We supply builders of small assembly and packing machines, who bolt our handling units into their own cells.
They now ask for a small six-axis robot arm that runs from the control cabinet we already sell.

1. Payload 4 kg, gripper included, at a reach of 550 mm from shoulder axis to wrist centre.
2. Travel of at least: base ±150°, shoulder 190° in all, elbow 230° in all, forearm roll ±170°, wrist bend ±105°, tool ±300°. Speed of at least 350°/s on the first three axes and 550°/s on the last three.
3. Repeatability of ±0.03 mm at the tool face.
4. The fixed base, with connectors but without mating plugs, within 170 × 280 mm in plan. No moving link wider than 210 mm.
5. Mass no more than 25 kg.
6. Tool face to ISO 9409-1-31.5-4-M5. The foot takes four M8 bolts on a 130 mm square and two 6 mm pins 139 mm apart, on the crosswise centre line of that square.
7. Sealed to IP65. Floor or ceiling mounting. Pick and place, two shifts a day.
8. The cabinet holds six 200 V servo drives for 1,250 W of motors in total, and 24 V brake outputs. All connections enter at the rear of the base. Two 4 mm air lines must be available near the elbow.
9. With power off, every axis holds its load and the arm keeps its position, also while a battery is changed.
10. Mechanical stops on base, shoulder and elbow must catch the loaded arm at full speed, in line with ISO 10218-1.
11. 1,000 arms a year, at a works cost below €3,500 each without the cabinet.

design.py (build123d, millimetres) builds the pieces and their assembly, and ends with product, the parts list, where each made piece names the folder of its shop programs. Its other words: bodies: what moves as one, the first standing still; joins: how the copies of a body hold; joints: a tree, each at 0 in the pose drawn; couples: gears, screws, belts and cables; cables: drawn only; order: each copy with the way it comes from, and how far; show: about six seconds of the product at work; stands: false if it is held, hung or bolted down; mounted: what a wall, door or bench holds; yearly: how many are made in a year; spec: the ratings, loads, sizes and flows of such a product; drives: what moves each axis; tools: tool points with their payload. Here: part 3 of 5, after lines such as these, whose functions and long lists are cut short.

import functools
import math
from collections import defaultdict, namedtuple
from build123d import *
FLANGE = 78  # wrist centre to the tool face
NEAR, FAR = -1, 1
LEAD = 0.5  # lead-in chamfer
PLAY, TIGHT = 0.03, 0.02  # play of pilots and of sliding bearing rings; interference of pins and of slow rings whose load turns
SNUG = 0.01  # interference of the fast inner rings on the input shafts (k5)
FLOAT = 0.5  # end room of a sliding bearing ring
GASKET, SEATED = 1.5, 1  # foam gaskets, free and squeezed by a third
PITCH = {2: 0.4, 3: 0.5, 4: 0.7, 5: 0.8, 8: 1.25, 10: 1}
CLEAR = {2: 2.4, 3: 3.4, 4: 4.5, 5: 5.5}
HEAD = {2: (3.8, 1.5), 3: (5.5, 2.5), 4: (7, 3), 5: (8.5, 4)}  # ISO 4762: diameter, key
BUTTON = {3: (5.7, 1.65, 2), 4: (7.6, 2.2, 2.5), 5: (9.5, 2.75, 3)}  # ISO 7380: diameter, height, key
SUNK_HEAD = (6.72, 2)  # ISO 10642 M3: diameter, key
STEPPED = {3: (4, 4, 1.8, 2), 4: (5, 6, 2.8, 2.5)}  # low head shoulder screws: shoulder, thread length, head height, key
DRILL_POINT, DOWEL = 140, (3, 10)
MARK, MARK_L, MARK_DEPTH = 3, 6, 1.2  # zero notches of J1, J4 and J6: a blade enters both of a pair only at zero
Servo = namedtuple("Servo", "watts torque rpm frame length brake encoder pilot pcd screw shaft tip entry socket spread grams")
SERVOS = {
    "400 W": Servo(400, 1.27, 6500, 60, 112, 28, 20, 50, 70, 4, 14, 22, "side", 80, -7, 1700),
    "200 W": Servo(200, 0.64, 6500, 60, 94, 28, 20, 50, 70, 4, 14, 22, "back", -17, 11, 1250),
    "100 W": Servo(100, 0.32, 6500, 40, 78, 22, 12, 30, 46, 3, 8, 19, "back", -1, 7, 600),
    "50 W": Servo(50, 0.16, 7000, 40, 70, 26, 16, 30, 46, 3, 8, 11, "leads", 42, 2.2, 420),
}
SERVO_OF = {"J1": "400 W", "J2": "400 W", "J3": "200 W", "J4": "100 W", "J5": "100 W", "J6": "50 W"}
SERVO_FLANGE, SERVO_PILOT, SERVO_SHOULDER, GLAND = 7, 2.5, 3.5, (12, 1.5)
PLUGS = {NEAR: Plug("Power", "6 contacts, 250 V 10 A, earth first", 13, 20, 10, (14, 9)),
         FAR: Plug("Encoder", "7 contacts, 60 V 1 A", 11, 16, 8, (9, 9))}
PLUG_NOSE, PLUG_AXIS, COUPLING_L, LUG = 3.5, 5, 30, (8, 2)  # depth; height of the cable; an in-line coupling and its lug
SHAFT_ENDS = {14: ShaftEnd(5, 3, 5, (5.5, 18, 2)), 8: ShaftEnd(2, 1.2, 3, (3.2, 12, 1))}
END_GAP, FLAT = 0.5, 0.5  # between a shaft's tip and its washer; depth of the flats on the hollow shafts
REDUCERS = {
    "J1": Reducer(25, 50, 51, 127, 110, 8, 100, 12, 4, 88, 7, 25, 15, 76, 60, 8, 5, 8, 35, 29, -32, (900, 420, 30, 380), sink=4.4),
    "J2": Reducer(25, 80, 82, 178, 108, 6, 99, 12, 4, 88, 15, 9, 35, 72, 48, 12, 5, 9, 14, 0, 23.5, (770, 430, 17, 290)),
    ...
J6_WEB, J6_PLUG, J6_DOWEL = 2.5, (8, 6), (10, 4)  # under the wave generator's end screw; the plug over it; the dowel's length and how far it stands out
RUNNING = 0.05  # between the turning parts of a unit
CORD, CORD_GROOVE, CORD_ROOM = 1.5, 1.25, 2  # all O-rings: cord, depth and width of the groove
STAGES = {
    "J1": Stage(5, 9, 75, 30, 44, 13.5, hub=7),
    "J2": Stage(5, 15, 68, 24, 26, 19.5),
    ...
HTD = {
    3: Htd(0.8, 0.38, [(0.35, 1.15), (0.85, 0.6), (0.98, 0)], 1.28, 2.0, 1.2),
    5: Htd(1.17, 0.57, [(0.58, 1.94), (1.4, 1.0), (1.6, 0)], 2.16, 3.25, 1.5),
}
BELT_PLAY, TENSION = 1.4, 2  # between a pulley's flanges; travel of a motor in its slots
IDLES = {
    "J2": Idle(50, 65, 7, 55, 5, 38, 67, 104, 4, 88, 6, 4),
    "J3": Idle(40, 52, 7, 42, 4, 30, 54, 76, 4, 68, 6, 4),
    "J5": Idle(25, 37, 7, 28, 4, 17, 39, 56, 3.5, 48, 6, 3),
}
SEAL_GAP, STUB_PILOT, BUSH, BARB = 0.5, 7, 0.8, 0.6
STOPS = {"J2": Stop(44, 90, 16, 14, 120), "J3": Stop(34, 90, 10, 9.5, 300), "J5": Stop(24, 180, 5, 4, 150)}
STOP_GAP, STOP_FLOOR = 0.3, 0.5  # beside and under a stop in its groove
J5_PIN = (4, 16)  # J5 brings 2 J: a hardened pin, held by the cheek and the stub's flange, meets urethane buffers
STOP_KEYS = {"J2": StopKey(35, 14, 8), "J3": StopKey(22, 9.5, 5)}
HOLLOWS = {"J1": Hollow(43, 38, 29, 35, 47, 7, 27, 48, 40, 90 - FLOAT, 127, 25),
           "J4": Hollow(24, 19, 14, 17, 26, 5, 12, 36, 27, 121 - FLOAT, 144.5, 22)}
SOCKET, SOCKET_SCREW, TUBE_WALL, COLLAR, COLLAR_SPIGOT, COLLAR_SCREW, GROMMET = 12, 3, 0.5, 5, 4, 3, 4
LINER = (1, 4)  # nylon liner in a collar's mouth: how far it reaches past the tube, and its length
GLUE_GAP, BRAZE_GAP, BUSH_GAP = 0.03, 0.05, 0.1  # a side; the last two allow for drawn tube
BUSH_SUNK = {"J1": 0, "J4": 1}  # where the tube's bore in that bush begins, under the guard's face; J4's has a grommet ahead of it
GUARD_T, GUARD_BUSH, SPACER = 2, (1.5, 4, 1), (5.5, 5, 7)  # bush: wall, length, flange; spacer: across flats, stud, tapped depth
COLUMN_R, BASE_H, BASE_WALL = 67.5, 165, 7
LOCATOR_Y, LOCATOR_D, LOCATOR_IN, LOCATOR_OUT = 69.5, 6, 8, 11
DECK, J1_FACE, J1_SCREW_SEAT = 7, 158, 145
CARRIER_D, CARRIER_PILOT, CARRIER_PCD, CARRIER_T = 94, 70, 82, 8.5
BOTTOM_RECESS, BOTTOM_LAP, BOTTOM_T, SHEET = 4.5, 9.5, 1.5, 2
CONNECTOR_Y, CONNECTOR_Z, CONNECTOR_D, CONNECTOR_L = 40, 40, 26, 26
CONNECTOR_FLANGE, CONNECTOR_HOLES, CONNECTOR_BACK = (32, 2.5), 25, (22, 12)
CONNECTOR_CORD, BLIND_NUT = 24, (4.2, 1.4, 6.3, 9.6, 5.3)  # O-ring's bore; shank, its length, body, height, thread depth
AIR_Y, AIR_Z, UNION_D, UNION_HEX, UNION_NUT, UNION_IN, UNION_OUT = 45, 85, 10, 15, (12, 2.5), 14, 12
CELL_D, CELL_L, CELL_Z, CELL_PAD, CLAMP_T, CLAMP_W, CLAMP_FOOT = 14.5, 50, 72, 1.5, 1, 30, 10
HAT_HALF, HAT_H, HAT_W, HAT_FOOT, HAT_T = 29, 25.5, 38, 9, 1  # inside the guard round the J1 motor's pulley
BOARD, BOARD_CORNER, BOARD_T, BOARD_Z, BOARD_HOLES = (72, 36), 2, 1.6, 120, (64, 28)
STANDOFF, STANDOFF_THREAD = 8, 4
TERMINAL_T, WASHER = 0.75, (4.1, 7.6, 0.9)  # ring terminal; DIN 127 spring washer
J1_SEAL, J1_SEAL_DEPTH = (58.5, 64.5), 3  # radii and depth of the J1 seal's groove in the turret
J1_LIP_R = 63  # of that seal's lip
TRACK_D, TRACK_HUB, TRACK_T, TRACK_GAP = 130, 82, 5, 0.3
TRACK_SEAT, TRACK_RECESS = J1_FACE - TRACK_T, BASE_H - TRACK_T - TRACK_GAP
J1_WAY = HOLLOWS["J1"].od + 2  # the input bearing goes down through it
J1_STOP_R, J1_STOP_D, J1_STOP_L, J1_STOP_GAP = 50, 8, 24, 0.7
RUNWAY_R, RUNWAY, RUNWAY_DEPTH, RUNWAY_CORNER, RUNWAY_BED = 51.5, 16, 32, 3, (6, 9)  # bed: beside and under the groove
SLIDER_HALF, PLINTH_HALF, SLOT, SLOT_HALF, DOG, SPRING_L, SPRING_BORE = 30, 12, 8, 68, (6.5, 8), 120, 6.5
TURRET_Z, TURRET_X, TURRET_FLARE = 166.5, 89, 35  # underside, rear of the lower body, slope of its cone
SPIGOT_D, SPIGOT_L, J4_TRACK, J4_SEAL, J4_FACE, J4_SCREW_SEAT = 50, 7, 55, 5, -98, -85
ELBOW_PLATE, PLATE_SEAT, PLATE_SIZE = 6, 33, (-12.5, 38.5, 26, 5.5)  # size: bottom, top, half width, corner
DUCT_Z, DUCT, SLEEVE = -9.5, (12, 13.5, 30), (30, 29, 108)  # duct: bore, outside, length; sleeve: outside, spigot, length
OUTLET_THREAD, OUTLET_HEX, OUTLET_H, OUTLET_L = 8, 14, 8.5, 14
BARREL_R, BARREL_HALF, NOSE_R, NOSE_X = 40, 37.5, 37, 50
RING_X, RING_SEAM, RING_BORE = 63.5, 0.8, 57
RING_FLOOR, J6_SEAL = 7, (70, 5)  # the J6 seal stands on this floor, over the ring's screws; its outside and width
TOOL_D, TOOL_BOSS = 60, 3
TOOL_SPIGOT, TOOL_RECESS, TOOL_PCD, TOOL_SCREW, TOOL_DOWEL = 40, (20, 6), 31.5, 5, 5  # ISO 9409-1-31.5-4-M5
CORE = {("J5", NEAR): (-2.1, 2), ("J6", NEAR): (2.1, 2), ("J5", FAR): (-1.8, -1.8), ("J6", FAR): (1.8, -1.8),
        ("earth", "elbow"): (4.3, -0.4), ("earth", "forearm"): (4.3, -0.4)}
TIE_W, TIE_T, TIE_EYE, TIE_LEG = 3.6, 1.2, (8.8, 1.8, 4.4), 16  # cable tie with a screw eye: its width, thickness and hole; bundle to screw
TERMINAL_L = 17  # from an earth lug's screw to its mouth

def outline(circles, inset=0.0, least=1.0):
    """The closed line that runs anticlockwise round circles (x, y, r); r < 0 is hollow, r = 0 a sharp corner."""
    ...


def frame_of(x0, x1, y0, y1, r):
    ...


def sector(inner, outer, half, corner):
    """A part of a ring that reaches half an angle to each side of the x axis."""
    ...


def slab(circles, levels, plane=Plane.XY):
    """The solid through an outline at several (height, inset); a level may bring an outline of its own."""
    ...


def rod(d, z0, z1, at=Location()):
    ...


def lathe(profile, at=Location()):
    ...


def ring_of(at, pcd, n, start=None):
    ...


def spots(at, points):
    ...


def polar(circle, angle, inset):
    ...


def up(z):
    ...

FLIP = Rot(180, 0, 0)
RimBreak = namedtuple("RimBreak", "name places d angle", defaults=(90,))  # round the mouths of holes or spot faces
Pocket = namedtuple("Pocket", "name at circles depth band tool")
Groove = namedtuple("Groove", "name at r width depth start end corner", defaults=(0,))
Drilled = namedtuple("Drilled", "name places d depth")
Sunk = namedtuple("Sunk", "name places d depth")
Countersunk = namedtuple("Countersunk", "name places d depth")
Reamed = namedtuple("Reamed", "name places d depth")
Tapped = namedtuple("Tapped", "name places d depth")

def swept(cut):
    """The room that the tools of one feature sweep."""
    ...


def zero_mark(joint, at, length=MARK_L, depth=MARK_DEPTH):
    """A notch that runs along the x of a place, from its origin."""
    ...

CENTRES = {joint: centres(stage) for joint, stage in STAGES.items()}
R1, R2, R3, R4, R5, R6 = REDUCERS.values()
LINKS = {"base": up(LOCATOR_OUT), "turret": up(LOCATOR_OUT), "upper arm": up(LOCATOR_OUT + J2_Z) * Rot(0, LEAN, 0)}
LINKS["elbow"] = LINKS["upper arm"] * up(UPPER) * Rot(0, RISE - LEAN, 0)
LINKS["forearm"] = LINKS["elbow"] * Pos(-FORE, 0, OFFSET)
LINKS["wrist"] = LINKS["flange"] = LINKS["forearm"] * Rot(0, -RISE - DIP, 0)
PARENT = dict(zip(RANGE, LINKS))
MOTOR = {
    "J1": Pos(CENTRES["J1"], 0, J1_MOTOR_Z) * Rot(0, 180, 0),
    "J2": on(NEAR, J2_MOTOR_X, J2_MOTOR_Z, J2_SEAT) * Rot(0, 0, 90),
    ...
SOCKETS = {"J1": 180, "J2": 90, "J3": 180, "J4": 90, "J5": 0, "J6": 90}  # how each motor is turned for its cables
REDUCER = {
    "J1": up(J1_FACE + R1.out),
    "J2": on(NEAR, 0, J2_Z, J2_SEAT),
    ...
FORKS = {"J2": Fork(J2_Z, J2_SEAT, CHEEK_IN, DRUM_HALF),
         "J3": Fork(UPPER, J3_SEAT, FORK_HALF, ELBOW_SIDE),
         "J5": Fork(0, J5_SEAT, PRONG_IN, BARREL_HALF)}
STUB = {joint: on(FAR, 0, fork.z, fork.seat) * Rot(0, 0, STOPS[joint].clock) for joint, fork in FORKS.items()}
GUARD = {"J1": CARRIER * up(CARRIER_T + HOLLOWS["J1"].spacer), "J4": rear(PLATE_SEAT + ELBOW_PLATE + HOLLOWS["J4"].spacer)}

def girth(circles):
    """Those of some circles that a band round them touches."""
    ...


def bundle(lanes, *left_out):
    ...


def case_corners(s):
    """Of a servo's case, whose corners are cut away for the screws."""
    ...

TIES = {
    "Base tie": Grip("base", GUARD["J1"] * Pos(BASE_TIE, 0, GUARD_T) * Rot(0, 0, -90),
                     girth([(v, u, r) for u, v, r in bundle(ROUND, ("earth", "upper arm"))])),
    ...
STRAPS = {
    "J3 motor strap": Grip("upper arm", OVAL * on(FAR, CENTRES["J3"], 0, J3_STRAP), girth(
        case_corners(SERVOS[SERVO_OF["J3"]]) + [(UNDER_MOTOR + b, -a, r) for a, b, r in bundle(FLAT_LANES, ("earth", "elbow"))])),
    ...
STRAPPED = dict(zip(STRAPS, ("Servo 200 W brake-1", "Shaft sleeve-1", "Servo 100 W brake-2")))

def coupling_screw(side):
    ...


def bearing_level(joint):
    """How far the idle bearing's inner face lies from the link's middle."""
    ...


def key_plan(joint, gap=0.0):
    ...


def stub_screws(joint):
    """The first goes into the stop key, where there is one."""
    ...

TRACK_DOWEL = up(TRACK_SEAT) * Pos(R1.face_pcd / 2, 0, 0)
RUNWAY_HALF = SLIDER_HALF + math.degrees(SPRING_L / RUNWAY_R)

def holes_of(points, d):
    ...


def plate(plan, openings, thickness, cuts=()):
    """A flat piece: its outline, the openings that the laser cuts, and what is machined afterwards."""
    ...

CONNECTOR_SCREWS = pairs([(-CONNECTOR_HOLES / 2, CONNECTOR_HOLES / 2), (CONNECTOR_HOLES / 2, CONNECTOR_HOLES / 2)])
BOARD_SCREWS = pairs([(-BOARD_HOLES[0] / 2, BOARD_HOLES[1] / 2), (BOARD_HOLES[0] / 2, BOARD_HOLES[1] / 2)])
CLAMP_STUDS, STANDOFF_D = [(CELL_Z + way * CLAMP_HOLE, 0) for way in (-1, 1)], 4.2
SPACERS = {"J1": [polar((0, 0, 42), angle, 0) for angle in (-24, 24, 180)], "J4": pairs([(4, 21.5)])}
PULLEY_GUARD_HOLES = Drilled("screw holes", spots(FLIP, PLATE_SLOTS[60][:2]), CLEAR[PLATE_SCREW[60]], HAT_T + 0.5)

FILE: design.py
def make_pulley_guard():
    wall, foot, top = HAT_HALF + HAT_T / 2, HAT_HALF + HAT_T + HAT_FOOT, HAT_H + HAT_T / 2
    with BuildPart() as guard:
        with BuildSketch(Plane.YZ):
            with BuildLine():
                FilletPolyline((-foot, HAT_T / 2), (-wall, HAT_T / 2), (-wall, top), (wall, top),
                               (wall, HAT_T / 2), (foot, HAT_T / 2), radius=1.5 * HAT_T)
            trace(line_width=HAT_T)
        extrude(amount=HAT_W / 2, both=True)
        add(swept(PULLEY_GUARD_HOLES), mode=Mode.SUBTRACT)
    return guard.part


# The slider's steps, from its foot up: outline and top. The plinth runs in the track ring's slot, and the dog stands above it.
SLIDER_FLOOR = TRACK_RECESS - RUNWAY_DEPTH
SLIDER_STEPS = [(sector(RUNWAY_R - half, RUNWAY_R + half, angle, 1.5), top - SLIDER_FLOOR) for half, angle, top in (
    (RUNWAY / 2 - RUNWAY_CORNER, SLIDER_HALF, SLIDER_FLOOR + RUNWAY_CORNER),
    (RUNWAY / 2 - STOP_GAP, SLIDER_HALF, TRACK_RECESS),
    (SLOT / 2 - STOP_GAP, PLINTH_HALF, BASE_H))]
SLIDER_STEPS += [(frame_of(RUNWAY_R - DOG[0] / 2, RUNWAY_R + DOG[0] / 2, -DOG[1] / 2, DOG[1] / 2, 1), J1_FACE + R1.out - J1_STOP_GAP - SLIDER_FLOOR)]


def make_stop_slider():
    with BuildPart() as slider:
        for (plan, top), (_, bottom) in zip(SLIDER_STEPS, [(None, 0)] + SLIDER_STEPS):
            with BuildSketch(Plane.XY.offset(bottom)):
                add(Face(outline(plan)))
            extrude(amount=top - bottom, dir=(0, 0, 1))
    return slider.part


def key_length(joint):
    return FORKS[joint].seat - FORKS[joint].side + STOPS[joint].reach


def key_thread(joint):
    return stub_screws(joint)._replace(places=[Pos(STOPS[joint].r, 0, key_length(joint))])


def make_j2_stop_key():
    return plate(key_plan("J2"), [], key_length("J2"), [key_thread("J2")])


def make_j3_stop_key():
    return plate(key_plan("J3"), [], key_length("J3"), [key_thread("J3")])


def make_backup_board():
    return plate(frame_of(-BOARD[0] / 2, BOARD[0] / 2, -BOARD[1] / 2, BOARD[1] / 2, BOARD_CORNER), holes_of(BOARD_SCREWS, 3.2), BOARD_T)


# ================================================================ turned pieces
# Each has its outside and its bore as (diameter, z), from the lower end to the upper; a third number breaks that corner.
# An O-ring groove is given by the diameter of its floor and the z of its middle.
Turned = namedtuple("Turned", "outside bore cuts grooves", defaults=((),))

def broken(steps):
    """A contour as (radius, z), with its corners chamfered; an end point's chamfer meets the end face."""
    points, ways = [], [Vector(d / 2, z) for d, z, *_ in steps]
    for k, (d, z, *edge) in enumerate(steps):
        here = ways[k]
        towards = [(ways[j] - here).normalized() if 0 <= j < len(ways) else Vector(math.copysign(1, -edge[0]) if edge else 0, 0)
                   for j in (k - 1, k + 1)]
        points += [tuple(here + way * abs(edge[0]))[:2] for way in towards] if edge else [(d / 2, z)]
    return points


def cord_groove(d, z):
    half = CORD_ROOM / 2
    return lathe([(d / 2, z - half), (d / 2 + 2, z - half), (d / 2 + 2, z + half), (d / 2, z + half)])


def turned(shape):
    with BuildPart() as piece:
        with BuildSketch(Plane.XZ):
            Polygon(*broken(shape.outside), *broken(shape.bore)[::-1], align=None)
        revolve(axis=Axis.Z)
        for d, z in shape.grooves:
            add(cord_groove(d, z), mode=Mode.SUBTRACT)
        for cut in shape.cuts:
            add(swept(cut), mode=Mode.SUBTRACT)
    return piece.part


def idle_stub(joint):
    idle, end, top = IDLES[joint], bearing_level(joint) - FORKS[joint].seat, up(IDLES[joint].thick)
    pilot, journal, shoulder, stop = idle.pilot - PLAY, idle.d - PLAY, end + idle.width + FLOAT, STOPS[joint]
    holes = [top * STUB[joint].inverse() * at for at in stub_screws(joint).places]
    return Turned(
        [(journal, end, LEAD), (journal, shoulder), (idle.seal_d, shoulder, LEAD), (idle.seal_d, -STUB_PILOT),
         (pilot, -STUB_PILOT, LEAD), (pilot, 0), (idle.flange, 0), (idle.flange, idle.thick, LEAD)],
        [(idle.bore, end, -LEAD), (idle.bore, idle.thick, -LEAD)],
        [Drilled("screw holes", holes, CLEAR[idle.screw], idle.thick + 0.5)] if joint in STOP_KEYS else
        [Countersunk("screw holes", holes, CLEAR[idle.screw], idle.thick + 0.5),  # J6's leads sweep over these heads
         Reamed("stop pin", [top * Pos(stop.r, 0, 0)], J5_PIN[0] + PLAY, idle.thick + 1)],
        [(idle.pilot - 2 * CORD_GROOVE, -STUB_PILOT / 2)])


def belt_plane(joint):
    """How far the belt lies from the open end of a hollow input shaft."""
    return abs((REDUCER[joint].inverse() * MOTOR[joint] * up(STAGES[joint].plane)).position.Z - REDUCERS[joint].tip - SOCKET)


def input_shaft(joint):
    h, seat = HOLLOWS[joint], REDUCERS[joint].shaft
    across_it, hub = Rot(0, 90, 0), belt_plane(joint) - pulley_hub(STAGES[joint])
    return Turned(
        [(h.socket, 0, LEAD), (h.socket, SOCKET + 3), (h.body, SOCKET + 9), (h.body, h.shoulder), (h.d + SNUG, h.shoulder),
         (h.d + SNUG, h.shoulder + h.width + 1), (h.d - PLAY, h.shoulder + h.width + 2), (h.d - PLAY, h.end, LEAD)],
        [(seat, 0, -LEAD), (seat, SOCKET), (h.bore, SOCKET), (h.bore, h.end, -LEAD)],
        [Tapped("set screws", [up(z) * across_it * up(h.socket / 2) for z in SOCKET_SCREWS], SOCKET_SCREW, (h.socket - seat) / 2 + 1.5),
         Pocket("flat for the pulley", up(hub) * across_it * up(h.d / 2), frame_of(-3.5, 3.5, -12, 12, 3), FLAT, 5, 5)])


def tube_collar(joint):
    h = HOLLOWS[joint]
    spigot, seat, mouth, floor = h.tube + 5 - PLAY, h.tube + 2 * BRAZE_GAP, h.tube - 2 * TUBE_WALL, COLLAR - LINER[1]
    liner = h.tube + 2 * (LINER[0] + GLUE_GAP)
    return Turned([(spigot, -COLLAR_SPIGOT, 0.3), (spigot, 0), (h.collar, 0), (h.collar, COLLAR, 0.3)],
                  [(seat, -COLLAR_SPIGOT, -0.3), (seat, 0), (mouth, 0), (mouth, floor), (liner, floor), (liner, COLLAR, -0.3)],
                  [Drilled("screw holes", ring_of(up(COLLAR), h.collar_pcd, 3), CLEAR[COLLAR_SCREW], COLLAR + 0.5)])


def tube_length(joint):
    return REDUCERS[joint].top - (REDUCER[joint].inverse() * GUARD[joint]).position.Z + GUARD_T - BUSH_SUNK[joint] - FLOAT


def guard_tube(joint):
    with BuildPart() as tube:
        with BuildSketch():
            Circle(HOLLOWS[joint].tube / 2)
            Circle(HOLLOWS[joint].tube / 2 - TUBE_WALL, mode=Mode.SUBTRACT)
        extrude(amount=tube_length(joint))
    return tube.part


SOCKET_SCREWS = (3.5, 8.5)
BEARING_CARRIER = Turned(
    [(CARRIER_PILOT - 2 * PLAY, -HOLLOWS["J1"].width, LEAD), (CARRIER_PILOT - 2 * PLAY, 0), (CARRIER_D, 0), (CARRIER_D, CARRIER_T, LEAD)],
    [(HOLLOWS["J1"].od + PLAY, -HOLLOWS["J1"].width, -LEAD), (HOLLOWS["J1"].od + PLAY, 0),
     (HOLLOWS["J1"].od - 4, 0), (HOLLOWS["J1"].od - 4, CARRIER_T, -LEAD)],
    [Drilled("screw holes", ring_of(up(CARRIER_T), CARRIER_PCD, 4), CLEAR[4], CARRIER_T + 0.5),
     Tapped("guard spacers", spots(up(CARRIER_T), SPACERS["J1"]), 3, CARRIER_T + 1)])
SHAFT_SLEEVE = Turned(  # it seats the J4 input bearing and keeps the harness off the shaft
    [(SLEEVE[0], ELBOW_PLATE - SLEEVE[2], 1), (SLEEVE[0], 0), (SLEEVE[1] - 2 * GLUE_GAP, 0), (SLEEVE[1] - 2 * GLUE_GAP, ELBOW_PLATE, 0.3)],
    [(HOLLOWS["J4"].od + 1, ELBOW_PLATE - SLEEVE[2], -0.3), (HOLLOWS["J4"].od + 1, -3), (HOLLOWS["J4"].od + PLAY, -1),
     (HOLLOWS["J4"].od + PLAY, HOLLOWS["J4"].width), (HOLLOWS["J4"].od - 2, HOLLOWS["J4"].width), (HOLLOWS["J4"].od - 2, ELBOW_PLATE, -0.3)], [])
TRACK_RIM, TRACK_TOP = TRACK_D - 2 * BUSH_GAP, BASE_H - TRACK_SEAT
TRACK_RING = Turned(
    [(TRACK_HUB - PLAY, 0, LEAD), (TRACK_HUB - PLAY, TRACK_TOP - TRACK_T), (TRACK_RIM, TRACK_TOP - TRACK_T, 0.3), (TRACK_RIM, TRACK_TOP, 0.2)],
    [(J1_WAY + 1, 0, -LEAD), (J1_WAY + 1, TRACK_T, LEAD), (R1.face, TRACK_T), (R1.face, TRACK_TOP, -LEAD)],
    [Groove("slot of the stop", up(TRACK_TOP) * Rot(0, 0, 180), RUNWAY_R, SLOT, TRACK_T + 0.5, -SLOT_HALF, SLOT_HALF),
     Drilled("screw holes", ring_of(up(TRACK_T), R1.face_pcd, R1.face_n), CLEAR[R1.face_screw], TRACK_T + 0.5),
     Reamed("dowel hole", [up(TRACK_T - TRACK_SEAT) * TRACK_DOWEL], DOWEL[0] + PLAY, TRACK_T + 1)],
    [(TRACK_HUB - 2 * CORD_GROOVE, 3), (TRACK_D - 2 * CORD_GROOVE, TRACK_TOP - 2.8)])
SLUGS = {joint: Turned([(key.slug, 0), (key.slug, key.length, LEAD)], [(0, 0), (0, key.length)], [])
         for joint, key in STOP_KEYS.items()}
SEAL_SLEEVE = Turned([(J4_TRACK, 0, 0.3), (J4_TRACK, SPIGOT_L, 1)],
                     [(SPIGOT_D + 2 * GLUE_GAP, 0, -LEAD), (SPIGOT_D + 2 * GLUE_GAP, SPIGOT_L)], [])
RING_T = RING_X - NOSE_X  # the ring and the flange count from the face that they are screwed to
RING_HOLES, RING_SINK, MARK_ANGLE = ring_of(up(RING_FLOOR), R6.pcd, R6.n, 0), 2.2, 105  # the mark lies between two screws
NOSE_RING = Turned(
    [(2 * NOSE_R, RING_SEAM, 0.3), (2 * NOSE_R, RING_T, 1)],
    [(R6.od + PLAY, RING_SEAM, -0.3), (R6.od + PLAY, R6.flange), (RING_BORE, R6.flange), (RING_BORE, RING_FLOOR),
     (J6_SEAL[0], RING_FLOOR), (J6_SEAL[0], RING_T, -0.3)],
    [Drilled("screw holes", RING_HOLES, CLEAR[R6.screw], RING_FLOOR - R6.flange + 0.5), Sunk("counterbores", RING_HOLES, 4.3, RING_SINK),
     zero_mark("J6", up(RING_T) * Rot(0, 0, MARK_ANGLE) * Pos(RING_BORE / 2, 0, 0), NOSE_R - RING_BORE / 2)])
TOOL_T = FLANGE - NOSE_X - R6.flange - R6.out
TOOL_HOLES, TOOL_SINK_D, TOOL_SINK, TOOL_SKIRT = ring_of(up(TOOL_T - TOOL_BOSS), R6.face_pcd, R6.face_n), 6, 3.2, 8.5
TOOL_THREADS, TOOL_PIN = ring_of(up(TOOL_T), TOOL_PCD, 4), ring_of(up(TOOL_T), TOOL_PCD, 1, 0)
TOOL_MARK = Rot(0, 0, MARK_ANGLE) * Pos(TOOL_D / 2, 0, RING_T - MARK_DEPTH - R6.flange - R6.out) * Rot(0, 90, 0) * Rot(0, 0, 180)  # clear of the seal's lip
TOOL_FLANGE = Turned(
    [(TOOL_D, -TOOL_SKIRT, LEAD), (TOOL_D, TOOL_T - TOOL_BOSS, 1),
     (TOOL_SPIGOT - PLAY, TOOL_T - TOOL_BOSS), (TOOL_SPIGOT - PLAY, TOOL_T, LEAD)],
    [(R6.face, -TOOL_SKIRT, -0.3), (R6.face, 0), (TOOL_RECESS[0] - 8, 0), (TOOL_RECESS[0] - 8, TOOL_T - TOOL_RECESS[1]),
     (TOOL_RECESS[0], TOOL_T - TOOL_RECESS[1]), (TOOL_RECESS[0], TOOL_T, -LEAD)],
    [Drilled("screw holes", TOOL_HOLES, CLEAR[R6.face_screw], TOOL_T - TOOL_BOSS + 0.5), Sunk("counterbores", TOOL_HOLES, TOOL_SINK_D, TOOL_SINK),
     Tapped("tool screws", TOOL_THREADS, TOOL_SCREW, 9),
     Reamed("tool dowel, and the reducer's from behind", TOOL_PIN, TOOL_DOWEL, TOOL_T + 1),
     RimBreak("rims of the counterbores", TOOL_HOLES, TOOL_SINK_D),
     RimBreak("mouths of the tool screws", TOOL_THREADS, TOOL_SCREW),
     RimBreak("mouth of the dowel hole", TOOL_PIN, TOOL_DOWEL),
     zero_mark("J6", TOOL_MARK, MARK_L / 2)])


def make_j2_stub():
    return turned(idle_stub("J2"))


def make_j3_stub():
    return turned(idle_stub("J3"))


def make_j5_stub():
    return turned(idle_stub("J5"))


def make_j1_input_shaft():
    return turned(input_shaft("J1"))


def make_j4_input_shaft():
    return turned(input_shaft("J4"))


def make_j1_tube_collar():
    return turned(tube_collar("J1"))


def make_j4_tube_collar():
    return turned(tube_collar("J4"))


def make_j1_guard_tube():
    return guard_tube("J1")


def make_j4_guard_tube():
    return guard_tube("J4")


def make_bearing_carrier():
    return turned(BEARING_CARRIER)


def make_shaft_sleeve():
    return turned(SHAFT_SLEEVE)


def make_track_ring():
    return turned(TRACK_RING)


@functools.cache
def make_j2_buffer():
    return turned(SLUGS["J2"])


@functools.cache
def make_j3_buffer():
    return turned(SLUGS["J3"])


def make_seal_sleeve():
    return turned(SEAL_SLEEVE)


def make_nose_ring():
    return turned(NOSE_RING)


def make_tool_flange():
    return turned(TOOL_FLANGE)


# ================================================================ bought units
def revolved(profile, *less):
    with BuildPart() as piece:
        with BuildSketch(Plane.XZ):
            Polygon(*profile, align=None)
        revolve(axis=Axis.Z)
        if less:
            add(less, mode=Mode.SUBTRACT)
    return piece.part


def shaft_flat(d, z0, z1):
    return Solid.make_box(2, d, abs(z1 - z0), Plane((d / 2 - FLAT, -d / 2, min(z0, z1))))


Keyed = namedtuple("Keyed", "d shoulder tip")


def keyed_end(unit):
    """The shaft end of a servo or of a reducer with a solid input shaft."""
    return Keyed(unit.shaft, SERVO_SHOULDER if isinstance(unit, Servo) else unit.top + END_GAP, unit.tip)


def key_size(end):
    return SHAFT_ENDS[end.d].key, 12 if end.tip - end.shoulder > 13 else 6


def key_place(end):
    return Pos(end.d / 2 - SHAFT_ENDS[end.d].seat, 0, (end.shoulder + end.tip) / 2) * Rot(0, 90, 0)


@functools.cache
def make_key(width, length):
    with BuildPart() as key:
        with BuildSketch():
            SlotOverall(length, width)
        extrude(amount=width)
    return key.part


def end_hole(end):
    screw = SHAFT_ENDS[end.d].screw
    return Tapped("end screw", [up(end.tip)], screw, 2 * screw + 1)


def shaft_end(end):
    """The profile from below the shoulder to the tip, and what is cut from it."""
    r, collar = end.d / 2, end.shoulder - 0.4
    return ([(r, collar), (r + 1.5, collar), (r + 1.5, end.shoulder), (r, end.shoulder), (r, end.tip - 0.3), (r - 0.3, end.tip), (0, end.tip)],
            [key_place(end) * make_key(*key_size(end)), *bores_of(end_hole(end))])


def keyed_bore(d, z0, z1):
    key, seat, *_ = SHAFT_ENDS[d]
    return [rod(d, z0, z1), slab(frame_of(0, d / 2 + key - seat + 0.2, -(key + PLAY) / 2, (key + PLAY) / 2, 0), [(z0, 0), (z1, 0)])]


def servo_case(s, z0, z1, *less):
    with BuildPart() as case:
        with BuildSketch(Plane.XY.offset(z0)):
            Polygon(*[corner[:2] for corner in case_corners(s)], align=None)
        extrude(amount=z1 - z0)
        add(less, mode=Mode.SUBTRACT)
    return case.part


@functools.cache
def make_servo_stator(size):
    s = SERVOS[size]
    back = s.brake + s.encoder - s.length
    with BuildPart() as stator:
        add(servo_case(s, back, -SERVO_FLANGE, rod(s.frame / 2 + 0.6, back + 5, -SERVO_FLANGE - 3)))
        with BuildSketch():
            RectangleRounded(s.frame, s.frame, s.frame / 10)
            with PolarLocations(s.pcd / 2, 4, 45):
                Circle((CLEAR[s.screw] if size == SERVO_OF["J6"] else s.screw) / 2, mode=Mode.SUBTRACT)
        extrude(amount=-SERVO_FLANGE)
        add(rod(s.pilot - PLAY, 0, SERVO_PILOT))
        Hole(s.shaft / 2 + PLAY)
    return stator.part


@functools.cache
def make_servo_rotor(size):
    s = SERVOS[size]
    r, back, brake, encoder = s.shaft / 2 - PLAY / 2, s.brake + s.encoder - s.length, s.encoder - s.length + 5, 5 - s.length
    magnets = [(r, back + 5.2), (s.frame / 4, back + 5.2), (s.frame / 4, -SERVO_FLANGE - 3.2), (r, -SERVO_FLANGE - 3.2)]
    disc, code, (end, cuts) = s.frame / 2 - 6, s.frame / 4, shaft_end(keyed_end(s))
    return revolved([(0, encoder), (code, encoder), (code, encoder + 1), (r, encoder + 1), (r, brake), (disc, brake),
                     (disc, brake + 3), (r, brake + 3), *magnets, *end], *cuts)


def socket(s, side):
    """Where a plug or a lead enters a servo; z points out, and x along a plug's cable."""
    if s.entry == "back":
        return Pos(s.socket, side * s.spread, -s.length) * FLIP
    return Plane((s.frame / 2, side * s.spread, -s.socket), (0, 0, -1), (1, 0, 0)).location


def plug_nose(side):
    """Oblong with one corner cut off, or round with a flat."""
    x, y = (size / 2 for size in PLUGS[side].nose)
    if side == FAR:
        return rod(2 * x, -PLUG_NOSE, 0) - shaft_flat(2 * x, -PLUG_NOSE - 1, 1)
    return slab([(-x, -y, 0), (x, -y, 0), (x, y - 3, 0), (x - 3, y, 0), (-x, y, 0)], [(-PLUG_NOSE, 0), (0, 0)])


def sockets(s, entry):
    return [socket(s, side) * plug_nose(side) for side in PLUGS if s.entry == entry]


@functools.cache
def make_servo_brake(size):
    s = SERVOS[size]
    back = s.encoder - s.length
    with BuildPart() as brake:
        add(servo_case(s, back, back + s.brake, rod(s.shaft + 2 * RUNNING, -s.length, 0),
                       rod(s.frame - 11, back + 4.8, back + 8.2), *sockets(s, "side")))
        if s.entry == "leads":
            add(rod(GLAND[0], -1, GLAND[1], socket(s, 0)))  # it clamps both leads
    return brake.part


@functools.cache
def make_servo_encoder(size):
    s = SERVOS[size]
    return servo_case(s, -s.length, s.encoder - s.length, rod(s.frame - 6, 4 - s.length, s.encoder - s.length - 2),
                      rod(s.shaft + 2 * RUNNING, 4 - s.length, 0), *sockets(s, "back"))


@functools.cache
def make_plug(side):
    size = PLUGS[side]
    with BuildPart() as plug:
        Box(size.length, size.width, size.height, align=(Align.CENTER, Align.CENTER, Align.MIN))
        fillet(plug.edges().filter_by(Axis.X).group_by(Axis.Z)[-1], 2.5)
        add(plug_nose(side))
    return plug.part


@functools.cache
def make_coupling(side):
    """Both halves, mated; the fixed one has a lug."""
    size = PLUGS[side]
    with BuildPart() as coupling:
        Box(size.width, COUPLING_L, size.height, align=(Align.CENTER, Align.CENTER, Align.MIN))
        fillet(coupling.edges().filter_by(Axis.Y).group_by(Axis.Z)[-1], 2.5)
        with BuildSketch():
            with Locations(coupling_screw(side)):
                RectangleRounded(LUG[0] + 3, LUG[0], 1)
                Circle(CLEAR[3] / 2, mode=Mode.SUBTRACT)
        extrude(amount=LUG[1])
    return coupling.part


def gearing(r):
    """Inside a reducer: pitch radius, top of the output disc, top of the roller bearing, underside of the back wall."""
    length = r.top + r.front
    return r.size * 1.25, r.thread + 1 - r.out, 0.35 * length - r.front, r.top - 0.18 * length


def raceway(r, play=0.0):
    middle, half = (gearing(r)[2] - r.front) / 2, min(0.3 * (gearing(r)[2] + r.front), 2.4) + play
    return [(r.face / 2 - half, middle), (r.face / 2, middle - half), (r.face / 2 + half, middle), (r.face / 2, middle + half)]


OUTPUT_CORD, SEALED_OUTPUTS = 3.5, ("J1", *FORKS)  # from a reducer's output face to its second O-ring; the reducers that have one


def cord_level(joint):
    r = REDUCERS[joint]
    return -4 if joint in FORKS else r.flange + 4


def back_holes(joint):
    """Tapped holes in the back of a reducer, for a tube collar or the J6 motor."""
    r, s = REDUCERS[joint], SERVOS[SERVO_OF[joint]]
    if joint in HOLLOWS:
        return [Tapped("collar screws", ring_of(up(r.top), HOLLOWS[joint].collar_pcd, 3), COLLAR_SCREW, round(r.top - gearing(r)[3], 1))]
    return [] if joint in STAGES else [Tapped("motor screws", ring_of(up(r.top), s.pcd, 4), s.screw, 6.5)]


def face_holes(r):
    return Tapped("output screws", ring_of(up(-r.out) * FLIP, r.face_pcd, r.face_n), r.face_screw, r.thread)


def centre_holes(joint):
    """In J6's output face: the plugged way to the wave generator's end screw, and the hole of the dowel that clocks the tool flange."""
    r, (length, out) = REDUCERS[joint], J6_DOWEL
    return [Tapped("plug", [up(-r.out) * FLIP], J6_PLUG[0], r.thread + 1.5),
            Reamed("dowel", [Pos(TOOL_PCD / 2, 0, -r.out) * FLIP], TOOL_DOWEL - TIGHT, length - out)] * (joint not in STAGES)


def bores_of(*cuts):
    return [rod(cut.d, -cut.depth, 1, at) for cut in cuts for at in cut.places]


def make_circular_spline(joint):
    r, level = REDUCERS[joint], cord_level(joint)
    pitch, _, bearing, wall = gearing(r)
    body, race = (r.body - PLAY) / 2, r.face / 2 + RUNNING
    hole = (HOLLOWS[joint].tube + 5 if joint in HOLLOWS else r.shaft + PLAY if joint in STAGES else SERVOS[SERVO_OF[joint]].pilot) / 2
    with BuildPart() as ring:
        add(lathe([(race, -r.front), (body - 0.3, -r.front), (body, 0.3 - r.front), (body, r.top - 0.3), (body - 0.3, r.top),
                   (hole, r.top), (hole, wall), (pitch + RUNNING, wall), (pitch + RUNNING, bearing + RUNNING), (race, bearing + RUNNING)]))
        add(lathe([(body - 2, 0), (r.od / 2, 0), (r.od / 2, r.flange), (body - 2, r.flange)]))
        groove = cord_groove(r.body - 2 * CORD_GROOVE, level)
        holes = [rod(CLEAR[r.screw], -0.1, r.flange + 0.1, at) for at in ring_of(Location(), r.pcd, r.n, None if joint in STAGES else 0)]
        if r.sink:  # the J1 stop sweeps close under this flange, and the turret's pin passes through it
            holes += [rod(HEAD[r.screw][0] + 0.5, -0.1, r.sink, at) for at in ring_of(Location(), r.pcd, r.n)]
            holes += [rod(J1_STOP_D + PLAY, -0.1, r.flange + 0.1, Pos(J1_STOP_R, 0, 0))]
        add([groove, lathe(raceway(r, PLAY)), *holes, *bores_of(*back_holes(joint))], mode=Mode.SUBTRACT)
    return ring.part


def make_flexspline(joint):
    r = REDUCERS[joint]
    pitch, disc, bearing, wall = gearing(r)
    face, hole = (r.face - PLAY) / 2, (r.shaft + PLAY) / 2 if r.bore else 0
    cup = min(pitch - 0.5, face - 3)
    profile = [(hole, -r.out), (face - 0.3, -r.out), (face, 0.3 - r.out), (face, bearing), (pitch, bearing),
               (pitch, wall - RUNNING), (pitch - 0.5, wall - RUNNING), (pitch - 0.5, bearing),
               (cup, bearing - 0.2), (cup, disc), (hole, disc)]
    grooves = [cord_groove(r.face - 2 * CORD_GROOVE, OUTPUT_CORD - r.out)] * (joint in SEALED_OUTPUTS)
    return revolved(profile, lathe(raceway(r, PLAY)), *bores_of(face_holes(r), *centre_holes(joint)), *grooves)


def make_crossed_rollers(joint):
    return revolved(raceway(REDUCERS[joint]))


def make_wave_generator(joint):
    r = REDUCERS[joint]
    pitch, disc, bearing, wall = gearing(r)
    shaft, cam, low, high = (r.shaft - PLAY) / 2, pitch - 0.5 - PLAY, bearing + RUNNING, wall - RUNNING
    if r.bore:
        return revolved([(r.bore / 2, r.tip), (shaft - 0.3, r.tip), (shaft, r.tip + 0.3), (shaft, low), (cam, low),
                         (cam, high), (r.bore / 2, high)], shaft_flat(r.shaft, r.tip - 1, r.tip + SOCKET))
    if joint in STAGES:
        end, cuts = shaft_end(keyed_end(r))
        return revolved([(0, disc + RUNNING), (shaft, disc + RUNNING), (shaft, low), (cam, low), (cam, high), (r.shaft / 2, high), *end], *cuts)
    tip = r.top - SERVOS[SERVO_OF[joint]].tip  # its hub is keyed to the motor's shaft, and screwed against that shaft's tip
    return revolved([(0, tip - J6_WEB), (r.shaft, tip - J6_WEB), (r.shaft, low), (cam, low), (cam, high - 1.2), (0, high - 1.2)],
                    *keyed_bore(r.shaft, tip, r.top), rod(CLEAR[SHAFT_ENDS[r.shaft].screw], disc, r.top))


def pitch_radius(stage, teeth):
    return teeth * stage.pitch / math.tau


def pulley_hub(stage):
    """From the belt's middle to the middle of a pulley's hub."""
    return (stage.width + BELT_PLAY + stage.hub) / 2 + HTD[stage.pitch].flange


def pulley_shaft(joint, end):
    """The place and the keyed end of the motor's (0) or the reducer's (1) shaft."""
    return (REDUCER[joint], keyed_end(REDUCERS[joint])) if end else (MOTOR[joint], keyed_end(SERVOS[SERVO_OF[joint]]))


def pulley_sizes(joint, end):
    """Teeth and bore of a pulley, and how far from the belt's middle its hub begins and ends."""
    stage, h = STAGES[joint], HOLLOWS.get(joint)
    if h and end:  # its hub stands against the input bearing's inner ring
        return stage.driven, h.d, h.shoulder + h.width - belt_plane(joint), 0
    at, shaft = pulley_shaft(joint, end)
    level = (at.inverse() * MOTOR[joint] * up(stage.plane)).position.Z
    return (stage.drive, stage.driven)[end], shaft.d, shaft.shoulder - level, shaft.tip + END_GAP - level


def set_screw_holes(joint):
    """In the hub of a hollow shaft's pulley."""
    stage = STAGES[joint]
    screw = 4 if stage.hub > 5 else 3
    return Tapped("set screws", [up(-pulley_hub(stage)) * Rot(0, 0, turn) * Rot(0, 90, 0) * up(HOLLOWS[joint].d / 2 + screw + 1)
                                 for turn in (0, 90)], screw, screw + 2)


def one_flange(joint, end):
    """One pulley of each pair has no outer flange, so that the belt slides on and off: the reducer's, but on J4 the motor's."""
    return end != (joint == "J4")


@functools.cache
def make_pulley(joint, end):
    stage, (teeth, bore, back, front) = STAGES[joint], pulley_sizes(joint, end)
    form, half = HTD[stage.pitch], (stage.width + BELT_PLAY) / 2
    tips = pitch_radius(stage, teeth) - form.land
    with BuildPart() as pulley:
        with BuildSketch():
            Circle(tips)
            with PolarLocations(tips - form.depth + form.groove, teeth):
                SlotOverall(2 * form.groove, form.groove, mode=Mode.SUBTRACT)
        extrude(amount=half, both=True)
        add([rod(2 * tips + 4, way * half, way * (half + form.flange)) for way in ((-1,) if one_flange(joint, end) else (-1, 1))])
        if end and joint in HOLLOWS:
            holes = set_screw_holes(joint)
            add([rod(bore + 2 * holes.d + 2, -half - form.flange - stage.hub, -half), rod(bore + 2.5, back, -half)])
            add([rod(bore, -30, 30), *bores_of(holes)], mode=Mode.SUBTRACT)
        else:
            washer = SHAFT_ENDS[bore].washer[1]
            add(rod(washer + 4, back, front))
            add([*keyed_bore(bore, -30, 30), rod(washer + 1, front, 30)], mode=Mode.SUBTRACT)
    return pulley.part


def on_belt(joint, s, h=0.0):
    """The point that lies s along a belt, clockwise from the motor's pulley, and h outside the pitch line."""
    stage, c = STAGES[joint], CENTRES[joint]
    r1, r2 = pitch_radius(stage, stage.drive), pitch_radius(stage, stage.driven)
    a = math.asin((r1 - r2) / c)
    run, wrap = c * math.cos(a), r2 * (math.pi - 2 * a)
    if s < run:
        return (r1 + h) * math.sin(a) + s * math.cos(a), (r1 + h) * math.cos(a) - s * math.sin(a)
    if s < run + wrap:
        turn = math.pi / 2 - a - (s - run) / r2
        return c + (r2 + h) * math.cos(turn), (r2 + h) * math.sin(turn)
    if s < 2 * run + wrap:
        return c + (r2 + h) * math.sin(a) - (s - run - wrap) * math.cos(a), -(r2 + h) * math.cos(a) - (s - run - wrap) * math.sin(a)
    turn = a - math.pi / 2 - (s - 2 * run - wrap) / r1
    return (r1 + h) * math.cos(turn), (r1 + h) * math.sin(turn)


def make_belt(joint):
    stage = STAGES[joint]
    form = HTD[stage.pitch]
    tooth = [(-u, depth) for u, depth in form.tooth[::-1]] + form.tooth
    with BuildPart() as belt:
        with BuildSketch():
            add(Face(outline([(0, 0, pitch_radius(stage, stage.drive) + form.back),
                              (CENTRES[joint], 0, pitch_radius(stage, stage.driven) + form.back)])))
            Polygon(*[on_belt(joint, (k + 0.5) * stage.pitch + u, -form.land - depth)
                      for k in range(stage.teeth) for u, depth in tooth][::-1], align=None, mode=Mode.SUBTRACT)
        extrude(amount=stage.width / 2, both=True)
    return belt.part


# ================================================================ standard parts
def key_socket(key, top, depth):
    return Solid.extrude(Face(Wire.make_polygon([(*polar((0, 0, key / math.sqrt(3)), 60 * k, 0), top - depth) for k in range(6)])),
                         (0, 0, depth + 1))


def shank(d, length):
    return [(0, -length), (0.38 * d, -length), (d / 2, 0.12 * d - length), (d / 2, 0)]


@functools.cache
def make_socket_screw(d, length):
    head, key = HEAD[d]
    return revolved([*shank(d, length), (head / 2, 0), (head / 2, 0.9 * d), (0.45 * head, d), (0, d)], key_socket(key, d, 0.55 * d))


@functools.cache
def make_button_screw(d, length):
    head, height, key = BUTTON[d]
    with BuildPart() as screw:
        with BuildSketch(Plane.XZ):
            with BuildLine():
                Polyline((0.2 * head, height), (0, height), *shank(d, length), (head / 2, 0), (head / 2, 0.15 * height))
                ThreePointArc((head / 2, 0.15 * height), (0.37 * head, 0.68 * height), (0.2 * head, height))
            make_face()
        revolve(axis=Axis.Z)
        add(key_socket(key, height, 0.6 * height), mode=Mode.SUBTRACT)
    return screw.part


@functools.cache
def make_countersunk_screw(d, length):
    head, key = SUNK_HEAD
    return revolved([*shank(d, length)[:-1], (d / 2, (d - head) / 2), (head / 2, 0), (0, 0)], key_socket(key, 0, 1.3))


@functools.cache
def make_spacer(length):
    flats, stud, depth = SPACER
    with BuildPart() as spacer:
        with BuildSketch():
            RegularPolygon(flats / 2, 6, major_radius=False)
        extrude(amount=length)
        add(lathe([*shank(3, stud), (0, 0)]))
        add(rod(3, length - depth, length + 1), mode=Mode.SUBTRACT)
    return spacer.part


@functools.cache
def make_set_screw(d, length):
    return revolved([*shank(d, length), (0, 0)], key_socket(d / 2, 0, 0.39 * length))


@functools.cache
def make_shoulder_screw(d, grip):
    """The shoulder seats on the casting, and so sets the gasket's squeeze and keeps the load off the cover."""
    (shoulder, thread, height, key), head = STEPPED[d], HEAD[d][0]
    tip = [(r, z - grip) for r, z in shank(d, thread)]
    top = [(shoulder / 2, -grip), (shoulder / 2, 0), (head / 2, 0), (head / 2, 0.85 * height), (0.45 * head, height), (0, height)]
    return revolved(tip + top, key_socket(key, height, 0.7 * height))


@functools.cache
def make_stud(d, length):
    return revolved([(r, -z) for r, z in shank(d, length)] + [(0, 0)])


@functools.cache
def make_blind_standoff():
    return revolved([(0, 0), (STANDOFF_D / 2, 0), (STANDOFF_D / 2, STANDOFF), (0, STANDOFF)],
                    rod(3, STANDOFF - STANDOFF_THREAD, STANDOFF + 1))


@functools.cache
def make_blind_nut():
    shank_d, shank_l, body, height, depth = BLIND_NUT
    profile = [(0, -shank_l), (shank_d / 2, -shank_l), (shank_d / 2, 0), (body / 2, 0),
               (body / 2, height / 3), (2, height / 3), (2, height), (0, height)]
    return revolved(profile, rod(3, -shank_l - 1, depth))


@functools.cache
def make_nut(d, flats, height, collar=0):
    with BuildPart() as nut:
        with BuildSketch():
            RegularPolygon(flats / 2, 6, major_radius=False)
            Circle(d / 2, mode=Mode.SUBTRACT)
        extrude(amount=height)
        if collar:
            add(lathe([(d / 2, height), (0.47 * flats, height), (0.4 * flats, height + collar), (d / 2, height + collar)]))
    return nut.part


@functools.cache
def make_dowel(d, length):
    return revolved([(0, 0), (0.4 * d, 0), (d / 2, 0.1 * d), (d / 2, length - 0.1 * d), (0.4 * d, length), (0, length)])


@functools.cache
def make_locating_pin():
    return revolved([(0, -LOCATOR_IN), (LOCATOR_D / 2 - LEAD, -LOCATOR_IN), (LOCATOR_D / 2, LEAD - LOCATOR_IN),
                     (LOCATOR_D / 2, LOCATOR_OUT - 7), (1, LOCATOR_OUT), (0, LOCATOR_OUT)])


@functools.cache
def make_ring(bore, outside, width):
    return revolved([(bore / 2, 0), (outside / 2, 0), (outside / 2, width), (bore / 2, width)])


def ball_track(bearing, play=0.0):
    """The inner ring's outside, with the groove that the balls run in."""
    r, middle = bearing.d / 2 + 0.16 * (bearing.od - bearing.d) + play, bearing.width / 2
    return [(r, 0), (r, middle - 1.2), (r - 0.6, middle - 0.6), (r - 0.6, middle + 0.6), (r, middle + 1.2), (r, bearing.width)]


def make_inner_ring(bearing):
    return revolved([(bearing.d / 2, 0), *ball_track(bearing), (bearing.d / 2, bearing.width)])


def make_outer_ring(bearing):
    """With the balls and both shields."""
    return revolved([(bearing.od / 2, bearing.width), *ball_track(bearing, PLAY)[::-1], (bearing.od / 2, 0)])


def make_lip_seal(d, outside, width):
    """The air side lies on z = 0."""
    room = (outside - d) / 2
    section = [(0.93, 0), (1, 0.1), (1, 0.9), (0.93, 1), (0.76, 1), (0.72, 0.28), (0.34, 0.28),
               (0.3, 0.42), (0.42, 0.6), (0.42, 0.88), (0.26, 0.95), (0, 0.72), (0.2, 0.28), (0.22, 0)]
    return revolved([(d / 2 + a * room, b * width) for a, b in section])


def make_stub_bush(joint):
    """A flanged sleeve with four slits, and a barb behind the stub."""
    hole = [(0, 0, IDLES[joint].bore / 2)]
    tip = FORKS[joint].seat + IDLES[joint].thick - bearing_level(joint) + 1 + PLAY
    with BuildPart() as bush:
        extrude(Face(outline(hole, -2)), amount=BUSH, dir=(0, 0, 1))
        extrude(Face(outline(hole, PLAY)), amount=tip - 1, dir=(0, 0, -1))
        add(slab(hole, [(-tip, 0.2), (1 - tip, -BARB)]))
        with BuildSketch(Plane.XY.offset(-tip)):
            Rectangle(60, 1.5)
            Rectangle(1.5, 60)
        extrude(amount=12, mode=Mode.SUBTRACT)
        extrude(Face(outline(hole, BUSH)), amount=tip, both=True, mode=Mode.SUBTRACT)
    return bush.part


def flanged_bush(mouth, bore, outside, length, flange=GUARD_BUSH[2], sunk=0):
    """The flange stands on z = 0; its mouth is eased for the cables."""
    return revolved([(mouth / 2 + LEAD, flange), (mouth / 2, flange - LEAD), (mouth / 2, -sunk), *[(bore / 2, -sunk)] * (bore > mouth),
                     (bore / 2, LEAD - length), (bore / 2 + LEAD, -length), (outside / 2, -length), (outside / 2, 0),
                     (outside / 2 + 1.5, 0), (outside / 2 + 1.5, flange)])


def make_tube_bush(joint):
    """The tube turns in it. J1's has a lip that covers the tube's edge, and J4's the seat of a grommet."""
    tube, (wall, length, flange), sunk = HOLLOWS[joint].tube, GUARD_BUSH, BUSH_SUNK[joint]
    mouth, flange = (tube, GROMMET - sunk) if sunk else (tube - 2 * TUBE_WALL, flange)
    return flanged_bush(mouth, tube + 2 * BUSH_GAP, tube + 2 * wall, length + sunk / 2, flange, sunk)


def make_cable_duct():
    bore, outside, length = DUCT
    return revolved([(bore / 2 + LEAD, 0), (bore / 2, -LEAD), (bore / 2, LEAD - length), (bore / 2 + LEAD, -length),
                     (outside / 2, -length), (outside / 2, 0)])


def make_collar_liner(joint):
    """The harness turns in it."""
    tube = HOLLOWS[joint].tube
    return flanged_bush(tube - 2 * TUBE_WALL, tube - 2 * TUBE_WALL, tube + 2 * LINER[0], LINER[1])


@functools.cache
def make_grommet():
    """As it lies squeezed round its bundle."""
    with BuildPart() as grommet:
        with BuildSketch():
            Circle(HOLLOWS["J4"].tube / 2 + 0.05)
            add(Face(outline(girth(bundle(CORE)))), mode=Mode.SUBTRACT)
        extrude(amount=GROMMET)
    return grommet.part

def tie_height(name):
    """The ties of J6's leads stand on a saddle, level with their couplings."""
    link, _, circles = TIES[name]
    return PLUG_AXIS if link == "forearm" else TIE_T - min(z - r for _, z, r in circles)


def make_tie(name):
    """Drawn tight round its bundle; its ratchet head is left off"""
    eye, thick, hole = TIE_EYE
    with BuildPart() as tie:
        with BuildSketch():
            add(Face(outline([(2, 0, TIE_W / 2 - 0.1), (TIE_LEG, 0, eye / 2)])))
            with Locations((TIE_LEG, 0)):
                Circle(hole / 2, mode=Mode.SUBTRACT)
        extrude(amount=thick)
        if TIES[name].link == "forearm":
            Box(5, TIE_W, PLUG_AXIS, align=(Align.CENTER, Align.CENTER, Align.MIN))
        band = Plane(up(tie_height(name)) * Plane.XZ.location)
        add(slab(TIES[name].circles, [(-TIE_W / 2, -TIE_T), (TIE_W / 2, -TIE_T)], band))
        add(slab(TIES[name].circles, [(-eye, 0), (eye, 0)], band), mode=Mode.SUBTRACT)
    return tie.part


def make_strap(name):
    """A plain cable tie, drawn tight round a motor or sleeve and the lines on it; its ratchet head is left off"""
    with BuildPart() as strap:
        with BuildSketch():
            add(Face(outline(STRAPS[name].circles, -TIE_T)))
            add(Face(outline(STRAPS[name].circles)), mode=Mode.SUBTRACT)
        extrude(amount=TIE_W / 2, both=True)
    return strap.part


J5_BUFFER = STOPS["J5"].groove - 2 * BUSH_GAP, STOPS["J5"].reach


@functools.cache
def make_j5_buffer():
    d, height = J5_BUFFER
    return revolved([(0, 0), (d / 2, 0), (d / 2, height - LEAD), (d / 2 - LEAD, height), (0, height)])


@functools.cache
def make_stop_spring():
    """As it lies in its groove."""
    with BuildPart() as spring:
        with BuildSketch(Plane.XZ):
            with Locations((RUNWAY_R, RUNWAY / 2)):
                Circle(RUNWAY / 2 - PLAY)
                Circle(SPRING_BORE / 2, mode=Mode.SUBTRACT)
        revolve(axis=Axis.Z, revolution_arc=RUNWAY_HALF - SLIDER_HALF)
    return spring.part


def make_face_seal():
    """Its ring is pressed into the groove; its lip is drawn free, and the track ring bends it back."""
    inner, outer, top = J1_SEAL[0] + 1, J1_SEAL[1], J1_SEAL_DEPTH + TURRET_Z - BASE_H + 0.45
    lip = [(inner + 1.5, 2.2), (J1_LIP_R, top - 1), (J1_LIP_R, top), (J1_LIP_R - 0.5, top), (inner, 2.7)]
    return revolved([(inner, 0), (outer - 0.3, 0), (outer, 0.3), (outer, 2), *lip])


@functools.cache
def make_o_ring(bore):
    with BuildPart() as ring:
        Torus((bore + CORD) / 2, CORD / 2)
    return ring.part


def face_groove(bore):
    inner, outer = bore / 2, bore / 2 + CORD_ROOM - 0.2
    return lathe([(inner, 0), (outer, 0), (outer, CORD_GROOVE), (inner, CORD_GROOVE)])


@functools.cache
def make_connector(shell):
    """The power connector has pins, of which the earth in the middle leads; the encoder's has sockets and its key on the other side."""
    (side, thick), power, pitch = CONNECTOR_FLANGE, shell == CONNECTOR_D, (shell - 9) / 6
    top = CONNECTOR_L - SHEET
    contacts = [(pitch * (i + j / 2), pitch * j * math.sqrt(3) / 2) for i in range(-3, 4) for j in range(-3, 4) if abs(i + j) <= 3]
    with BuildPart() as connector:
        with BuildSketch():
            RectangleRounded(side, side, 3)
            with Locations(CONNECTOR_SCREWS):
                Circle(CLEAR[3] / 2, mode=Mode.SUBTRACT)
        extrude(amount=thick)
        add([rod(shell, thick, top), rod(CONNECTOR_BACK[0], -CONNECTOR_BACK[1], 0)])
        chamfer(connector.edges().sort_by(Axis.Z)[-1], 1)
        add(face_groove(CONNECTOR_CORD), mode=Mode.SUBTRACT)
        add(Rot(0, 0, 0 if power else 180) * (rod(shell - 5, top - 14, top) - shaft_flat(shell - 6, top - 15, top + 1)), mode=Mode.SUBTRACT)  # keyed mouth
        with BuildSketch(Plane.XY.offset(top - 14)):
            with Locations(contacts):
                Circle(0.5)
        extrude(amount=7 if power else -6, mode=Mode.ADD if power else Mode.SUBTRACT)
        if power:
            add(rod(1, top - 7, top - 5))
    return connector.part


@functools.cache
def make_air_outlet():
    """Its head swivels; the inner tube is pushed into its thread end."""
    across_it = up(OUTLET_H) * Rot(0, 90, 0)
    with BuildPart() as outlet:
        add([rod(UNION_D, -OUTLET_THREAD, OUTLET_H + UNION_D / 2), rod(UNION_D - 1, 0, OUTLET_L, across_it)])
        with BuildSketch():
            RegularPolygon(OUTLET_HEX / 2, 6, major_radius=False)
        extrude(amount=4)
        add([face_groove(UNION_D), rod(4, -OUTLET_THREAD, OUTLET_H + 3), rod(3.9, 0, OUTLET_L, across_it)], mode=Mode.SUBTRACT)
    return outlet.part


@functools.cache
def make_air_union():
    with BuildPart() as union:
        add([rod(UNION_D, -UNION_IN, UNION_OUT - 2), rod(UNION_D - 2, UNION_OUT - 2, UNION_OUT)])
        with BuildSketch():
            RegularPolygon(UNION_HEX / 2, 6, major_radius=False)
        extrude(amount=4)
        add(face_groove(UNION_D), mode=Mode.SUBTRACT)
        Hole(2)
    return union.part


@functools.cache
def make_cell():
    """In its shrunk sleeve, which also covers the welded leads."""
    return revolved([(0, 0), (CELL_D / 2 - LEAD, 0), (CELL_D / 2, LEAD),
                     (CELL_D / 2, CELL_L - LEAD), (CELL_D / 2 - LEAD, CELL_L), (0, CELL_L)])


def make_cell_pad():
    with BuildPart() as pad:
        Box(2 * CELL_D - 3, CLAMP_W, CELL_PAD, align=(Align.CENTER, Align.CENTER, Align.MAX))
    return pad.part


@functools.cache
def make_ring_terminal():
    with BuildPart() as terminal:
        with BuildSketch():
            add(Face(outline([(0, 0, 4), (7, 0, 1.8)])))
            Circle(2.15, mode=Mode.SUBTRACT)
        extrude(amount=TERMINAL_T)
        add(rod(4.3, 7, TERMINAL_L, up(2.15) * Rot(0, 90, 0)))
    return terminal.part


# ================================================================ where every copy goes, and in which order
PLACES, BODIES, JOINS, BOUGHT = defaultdict(list), defaultdict(list), [], {}
LENGTHS = (5, 6, 8, 10, 12, 14, 16, 18, 20)
HERE = Location()


def xyz(vector):
    return [round(v, 5) for v in vector]


def fit(name, link, places, body=None, bought=None):
    """Copies of a piece at places in a link; gives their names."""
    first = len(PLACES[name]) + 1
    PLACES[name] += [LINKS[link] * at for at in places]
    copies = [f"{name}-{k}" for k in range(first, len(PLACES[name]) + 1)]
    BODIES[body or link] += copies
    if bought:
        BOUGHT[name] = bought if isinstance(bought, dict) else {"bought": bought}
    return copies


def unit(name, material, finish, grams, *cuts, **more):
    threads = [{"male": False, "d": cut.d, "pitch": PITCH[cut.d], "from": xyz(at.position), "to": xyz((at * up(-cut.depth)).position)}
               for cut in cuts if isinstance(cut, Tapped) for at in cut.places]
    return {"bought": name, "material": material, "finish": finish,
            "grams": round(grams, 1), **({"threads": threads} if threads else {}), **more}


def put(copies, link, at=HERE, travel=60):
    """A step: the copies come in against the z of a place."""
    return {"put": copies, "from": xyz((LINKS[link] * at).z_axis.direction), "travel": travel}


def group(name, first, *steps):
    return {"group": name, "steps": [{"put": first}, *steps]}


def pressed(copies, into, how="press"):
    JOINS.extend([copy, into, how] for copy in copies)
    return copies


def named(cuts, name):
    return next(cut for cut in cuts if cut.name == name)


def screws(link, cut, grip, at=HERE, button=False, travel=40, body=None, outside=False):
    """The step that drives the longest screws that fit through a grip into tapped holes."""
    length = max(n for n in LENGTHS if n <= grip + min(cut.depth - 1.2 * PITCH[cut.d] + 1e-6, 2.1 * cut.d))
    name, standard = ("Button screw", "ISO7380") if button else ("Socket screw", "ISO4762")
    size = f"M{cut.d}x{length}"
    data = {"bought": f"{standard} {size}", **({"material": "stainless steel 304", "finish": "stainless steel"} if outside else {})}
    copies = fit(f"{'Stainless ' + name.lower() if outside else name} {size}",
                 link, [at * place * up(grip) for place in cut.places], body, data)
    return put(copies, link, at * cut.places[0], travel)


def sunk_screws(link, cut, grip, length=8):
    size = f"M{cut.d}x{length}"
    return put(fit(f"Countersunk screw {size}", link, [at * up(grip) for at in cut.places], bought=f"ISO10642 {size}"), link, cut.places[0], 40)


def shoulder_screws(link, cut, seat):
    """The step that screws a cover down on its gasket."""
    (shoulder, thread, *_), grip = STEPPED[cut.d], SEATED + seat
    male = {"male": True, "d": cut.d, "pitch": PITCH[cut.d], "from": [0, 0, -grip], "to": [0, 0, -grip - thread]}
    data = unit(f"low head shoulder screw {shoulder} x {grip:g}, M{cut.d} x {thread}, stainless",
                "stainless steel 304", "stainless steel", 0.028 * cut.d**3, threads=[male])
    return put(fit(f"Shoulder screw M{cut.d}x{grip:g}", link, [at * up(grip) for at in cut.places], bought=data), link, cut.places[0], 40)


def o_rings(bore, link, places, body=None):
    return {"put": fit(f"O-ring {bore:g}", link, places, body, f"ORING {bore:g}x{CORD}"), "in_place": "opened"}


def set_screws(link, body, places, d, length):
    return [put(fit(f"Set screw M{d}x{length}", link, [at], body, f"ISO4026 M{d}x{length}"), link, at, 12) for at in places]


def dowels(link, places, d, length, into):
    return put(pressed(fit(f"Dowel {d}x{length}", link, places, bought=f"ISO2338 {d}x{length}"), into), link, places[0], 30)


def stop_pin(link, at, d, length, into):
    data = unit(f"hardened dowel pin {d} m6 x {length}, steel, ISO 8734", "hardened steel, 60 HRC", "ground steel", 0.0061 * d * d * length)
    return put(pressed(fit(f"Stop pin {d}x{length}", link, [at], bought=data), into), link, at, 40)


def strapped(name):
    link, at, _ = STRAPS[name]
    data = unit(f"cable tie {TIE_W} x 300, heat stabilised nylon", "pa6", "black plastic", 1.2, flexible=True)
    return {"put": pressed(fit(name, link, [at], bought=data), STRAPPED[name], "tie"), "in_place": "tied"}


def belt_place(joint):
    """The belt's origin on the motor's axis, its x toward the reducer."""
    toward = (MOTOR[joint].inverse() * REDUCER[joint]).position
    return MOTOR[joint] * up(STAGES[joint].plane) * Rot(0, 0, math.degrees(math.atan2(toward.Y, toward.X)))


def pulley_place(joint, end):
    """A pulley, turned so that its grooves take the belt's teeth."""
    stage, x = STAGES[joint], end * CENTRES[joint]
    tooth = (max if end else min)(on_belt(joint, (k + 0.5) * stage.pitch) for k in range(stage.teeth))
    pitch = 360 / (stage.drive, stage.driven)[end]
    turn = math.degrees(math.atan2(tooth[1], tooth[0] - x)) % pitch
    return belt_place(joint) * Pos(x, 0, 0) * Rot(0, 0, turn)


def clocked(at, joint, end):
    """A shaft's place, with its key or flat where its pulley has the keyway or the first set screw."""
    like = pulley_place(joint, end) if joint in STAGES else MOTOR[joint]
    return Plane(at.position, like.x_axis.direction, at.z_axis.direction).location


def servo_place(joint):
    return MOTOR[joint] * Rot(0, 0, SOCKETS[joint])


SERVO_COPIES, PULLEY_COPIES, BELT_COPIES = {}, {}, {}


def servo(joint):
    size, link, at = SERVO_OF[joint], PARENT[joint], [servo_place(joint)]
    s = SERVOS[size]
    name = f"AC servo motor 200 V {size} {s.torque} N m, to {s.rpm} rpm, {s.frame} frame, with 24 V brake and absolute encoder"
    holes = [Tapped("flange", ring_of(HERE, s.pcd, 4), s.screw, SERVO_FLANGE)] * (joint in STAGES)
    SERVO_COPIES[joint] = [
        *fit(f"Servo {size} stator", link, at,
             bought=unit(name, "aluminium and copper", "black paint", 0.5 * s.grams, *holes, inside="copper")),
        *fit(f"Servo {size} rotor", link, [clocked(MOTOR[joint], joint, 0)],
             f"{joint} rotor", unit(name, "steel", "bright steel", 0.22 * s.grams, end_hole(keyed_end(s)))),
        *fit(f"Servo {size} brake", link, at, bought=unit(name, "steel", "dark grey paint", 0.23 * s.grams)),
        *fit(f"Servo {size} encoder", link, at, bought=unit(name, "PBT-GF30", "#b02020 plastic", 0.05 * s.grams)),
    ]
    return SERVO_COPIES[joint]


def plugs(joint, *way_out):
    """Both plugs of a servo; way_out is the rest of their way in the link."""
    link, s, steps = PARENT[joint], SERVOS[SERVO_OF[joint]], []
    for side, size in PLUGS.items():
        at = servo_place(joint) * socket(s, side)
        data = unit(f"latching angle plug for a servo's {size.name.lower()} socket, coded, {size.rating}", "PA6 V0", "black plastic", size.length / 4)
        plug = pressed(fit(f"{size.name} plug", link, [at], bought=data), SERVO_COPIES[joint][3 if s.entry == "back" else 2])
        moves = [at.z_axis.direction * (PLUG_NOSE + 1), *map(Vector, way_out)]
        steps.append({"put": plug, "path": [xyz((LINKS[link] * Pos(move)).position - LINKS[link].position) for move in moves]})
    return steps
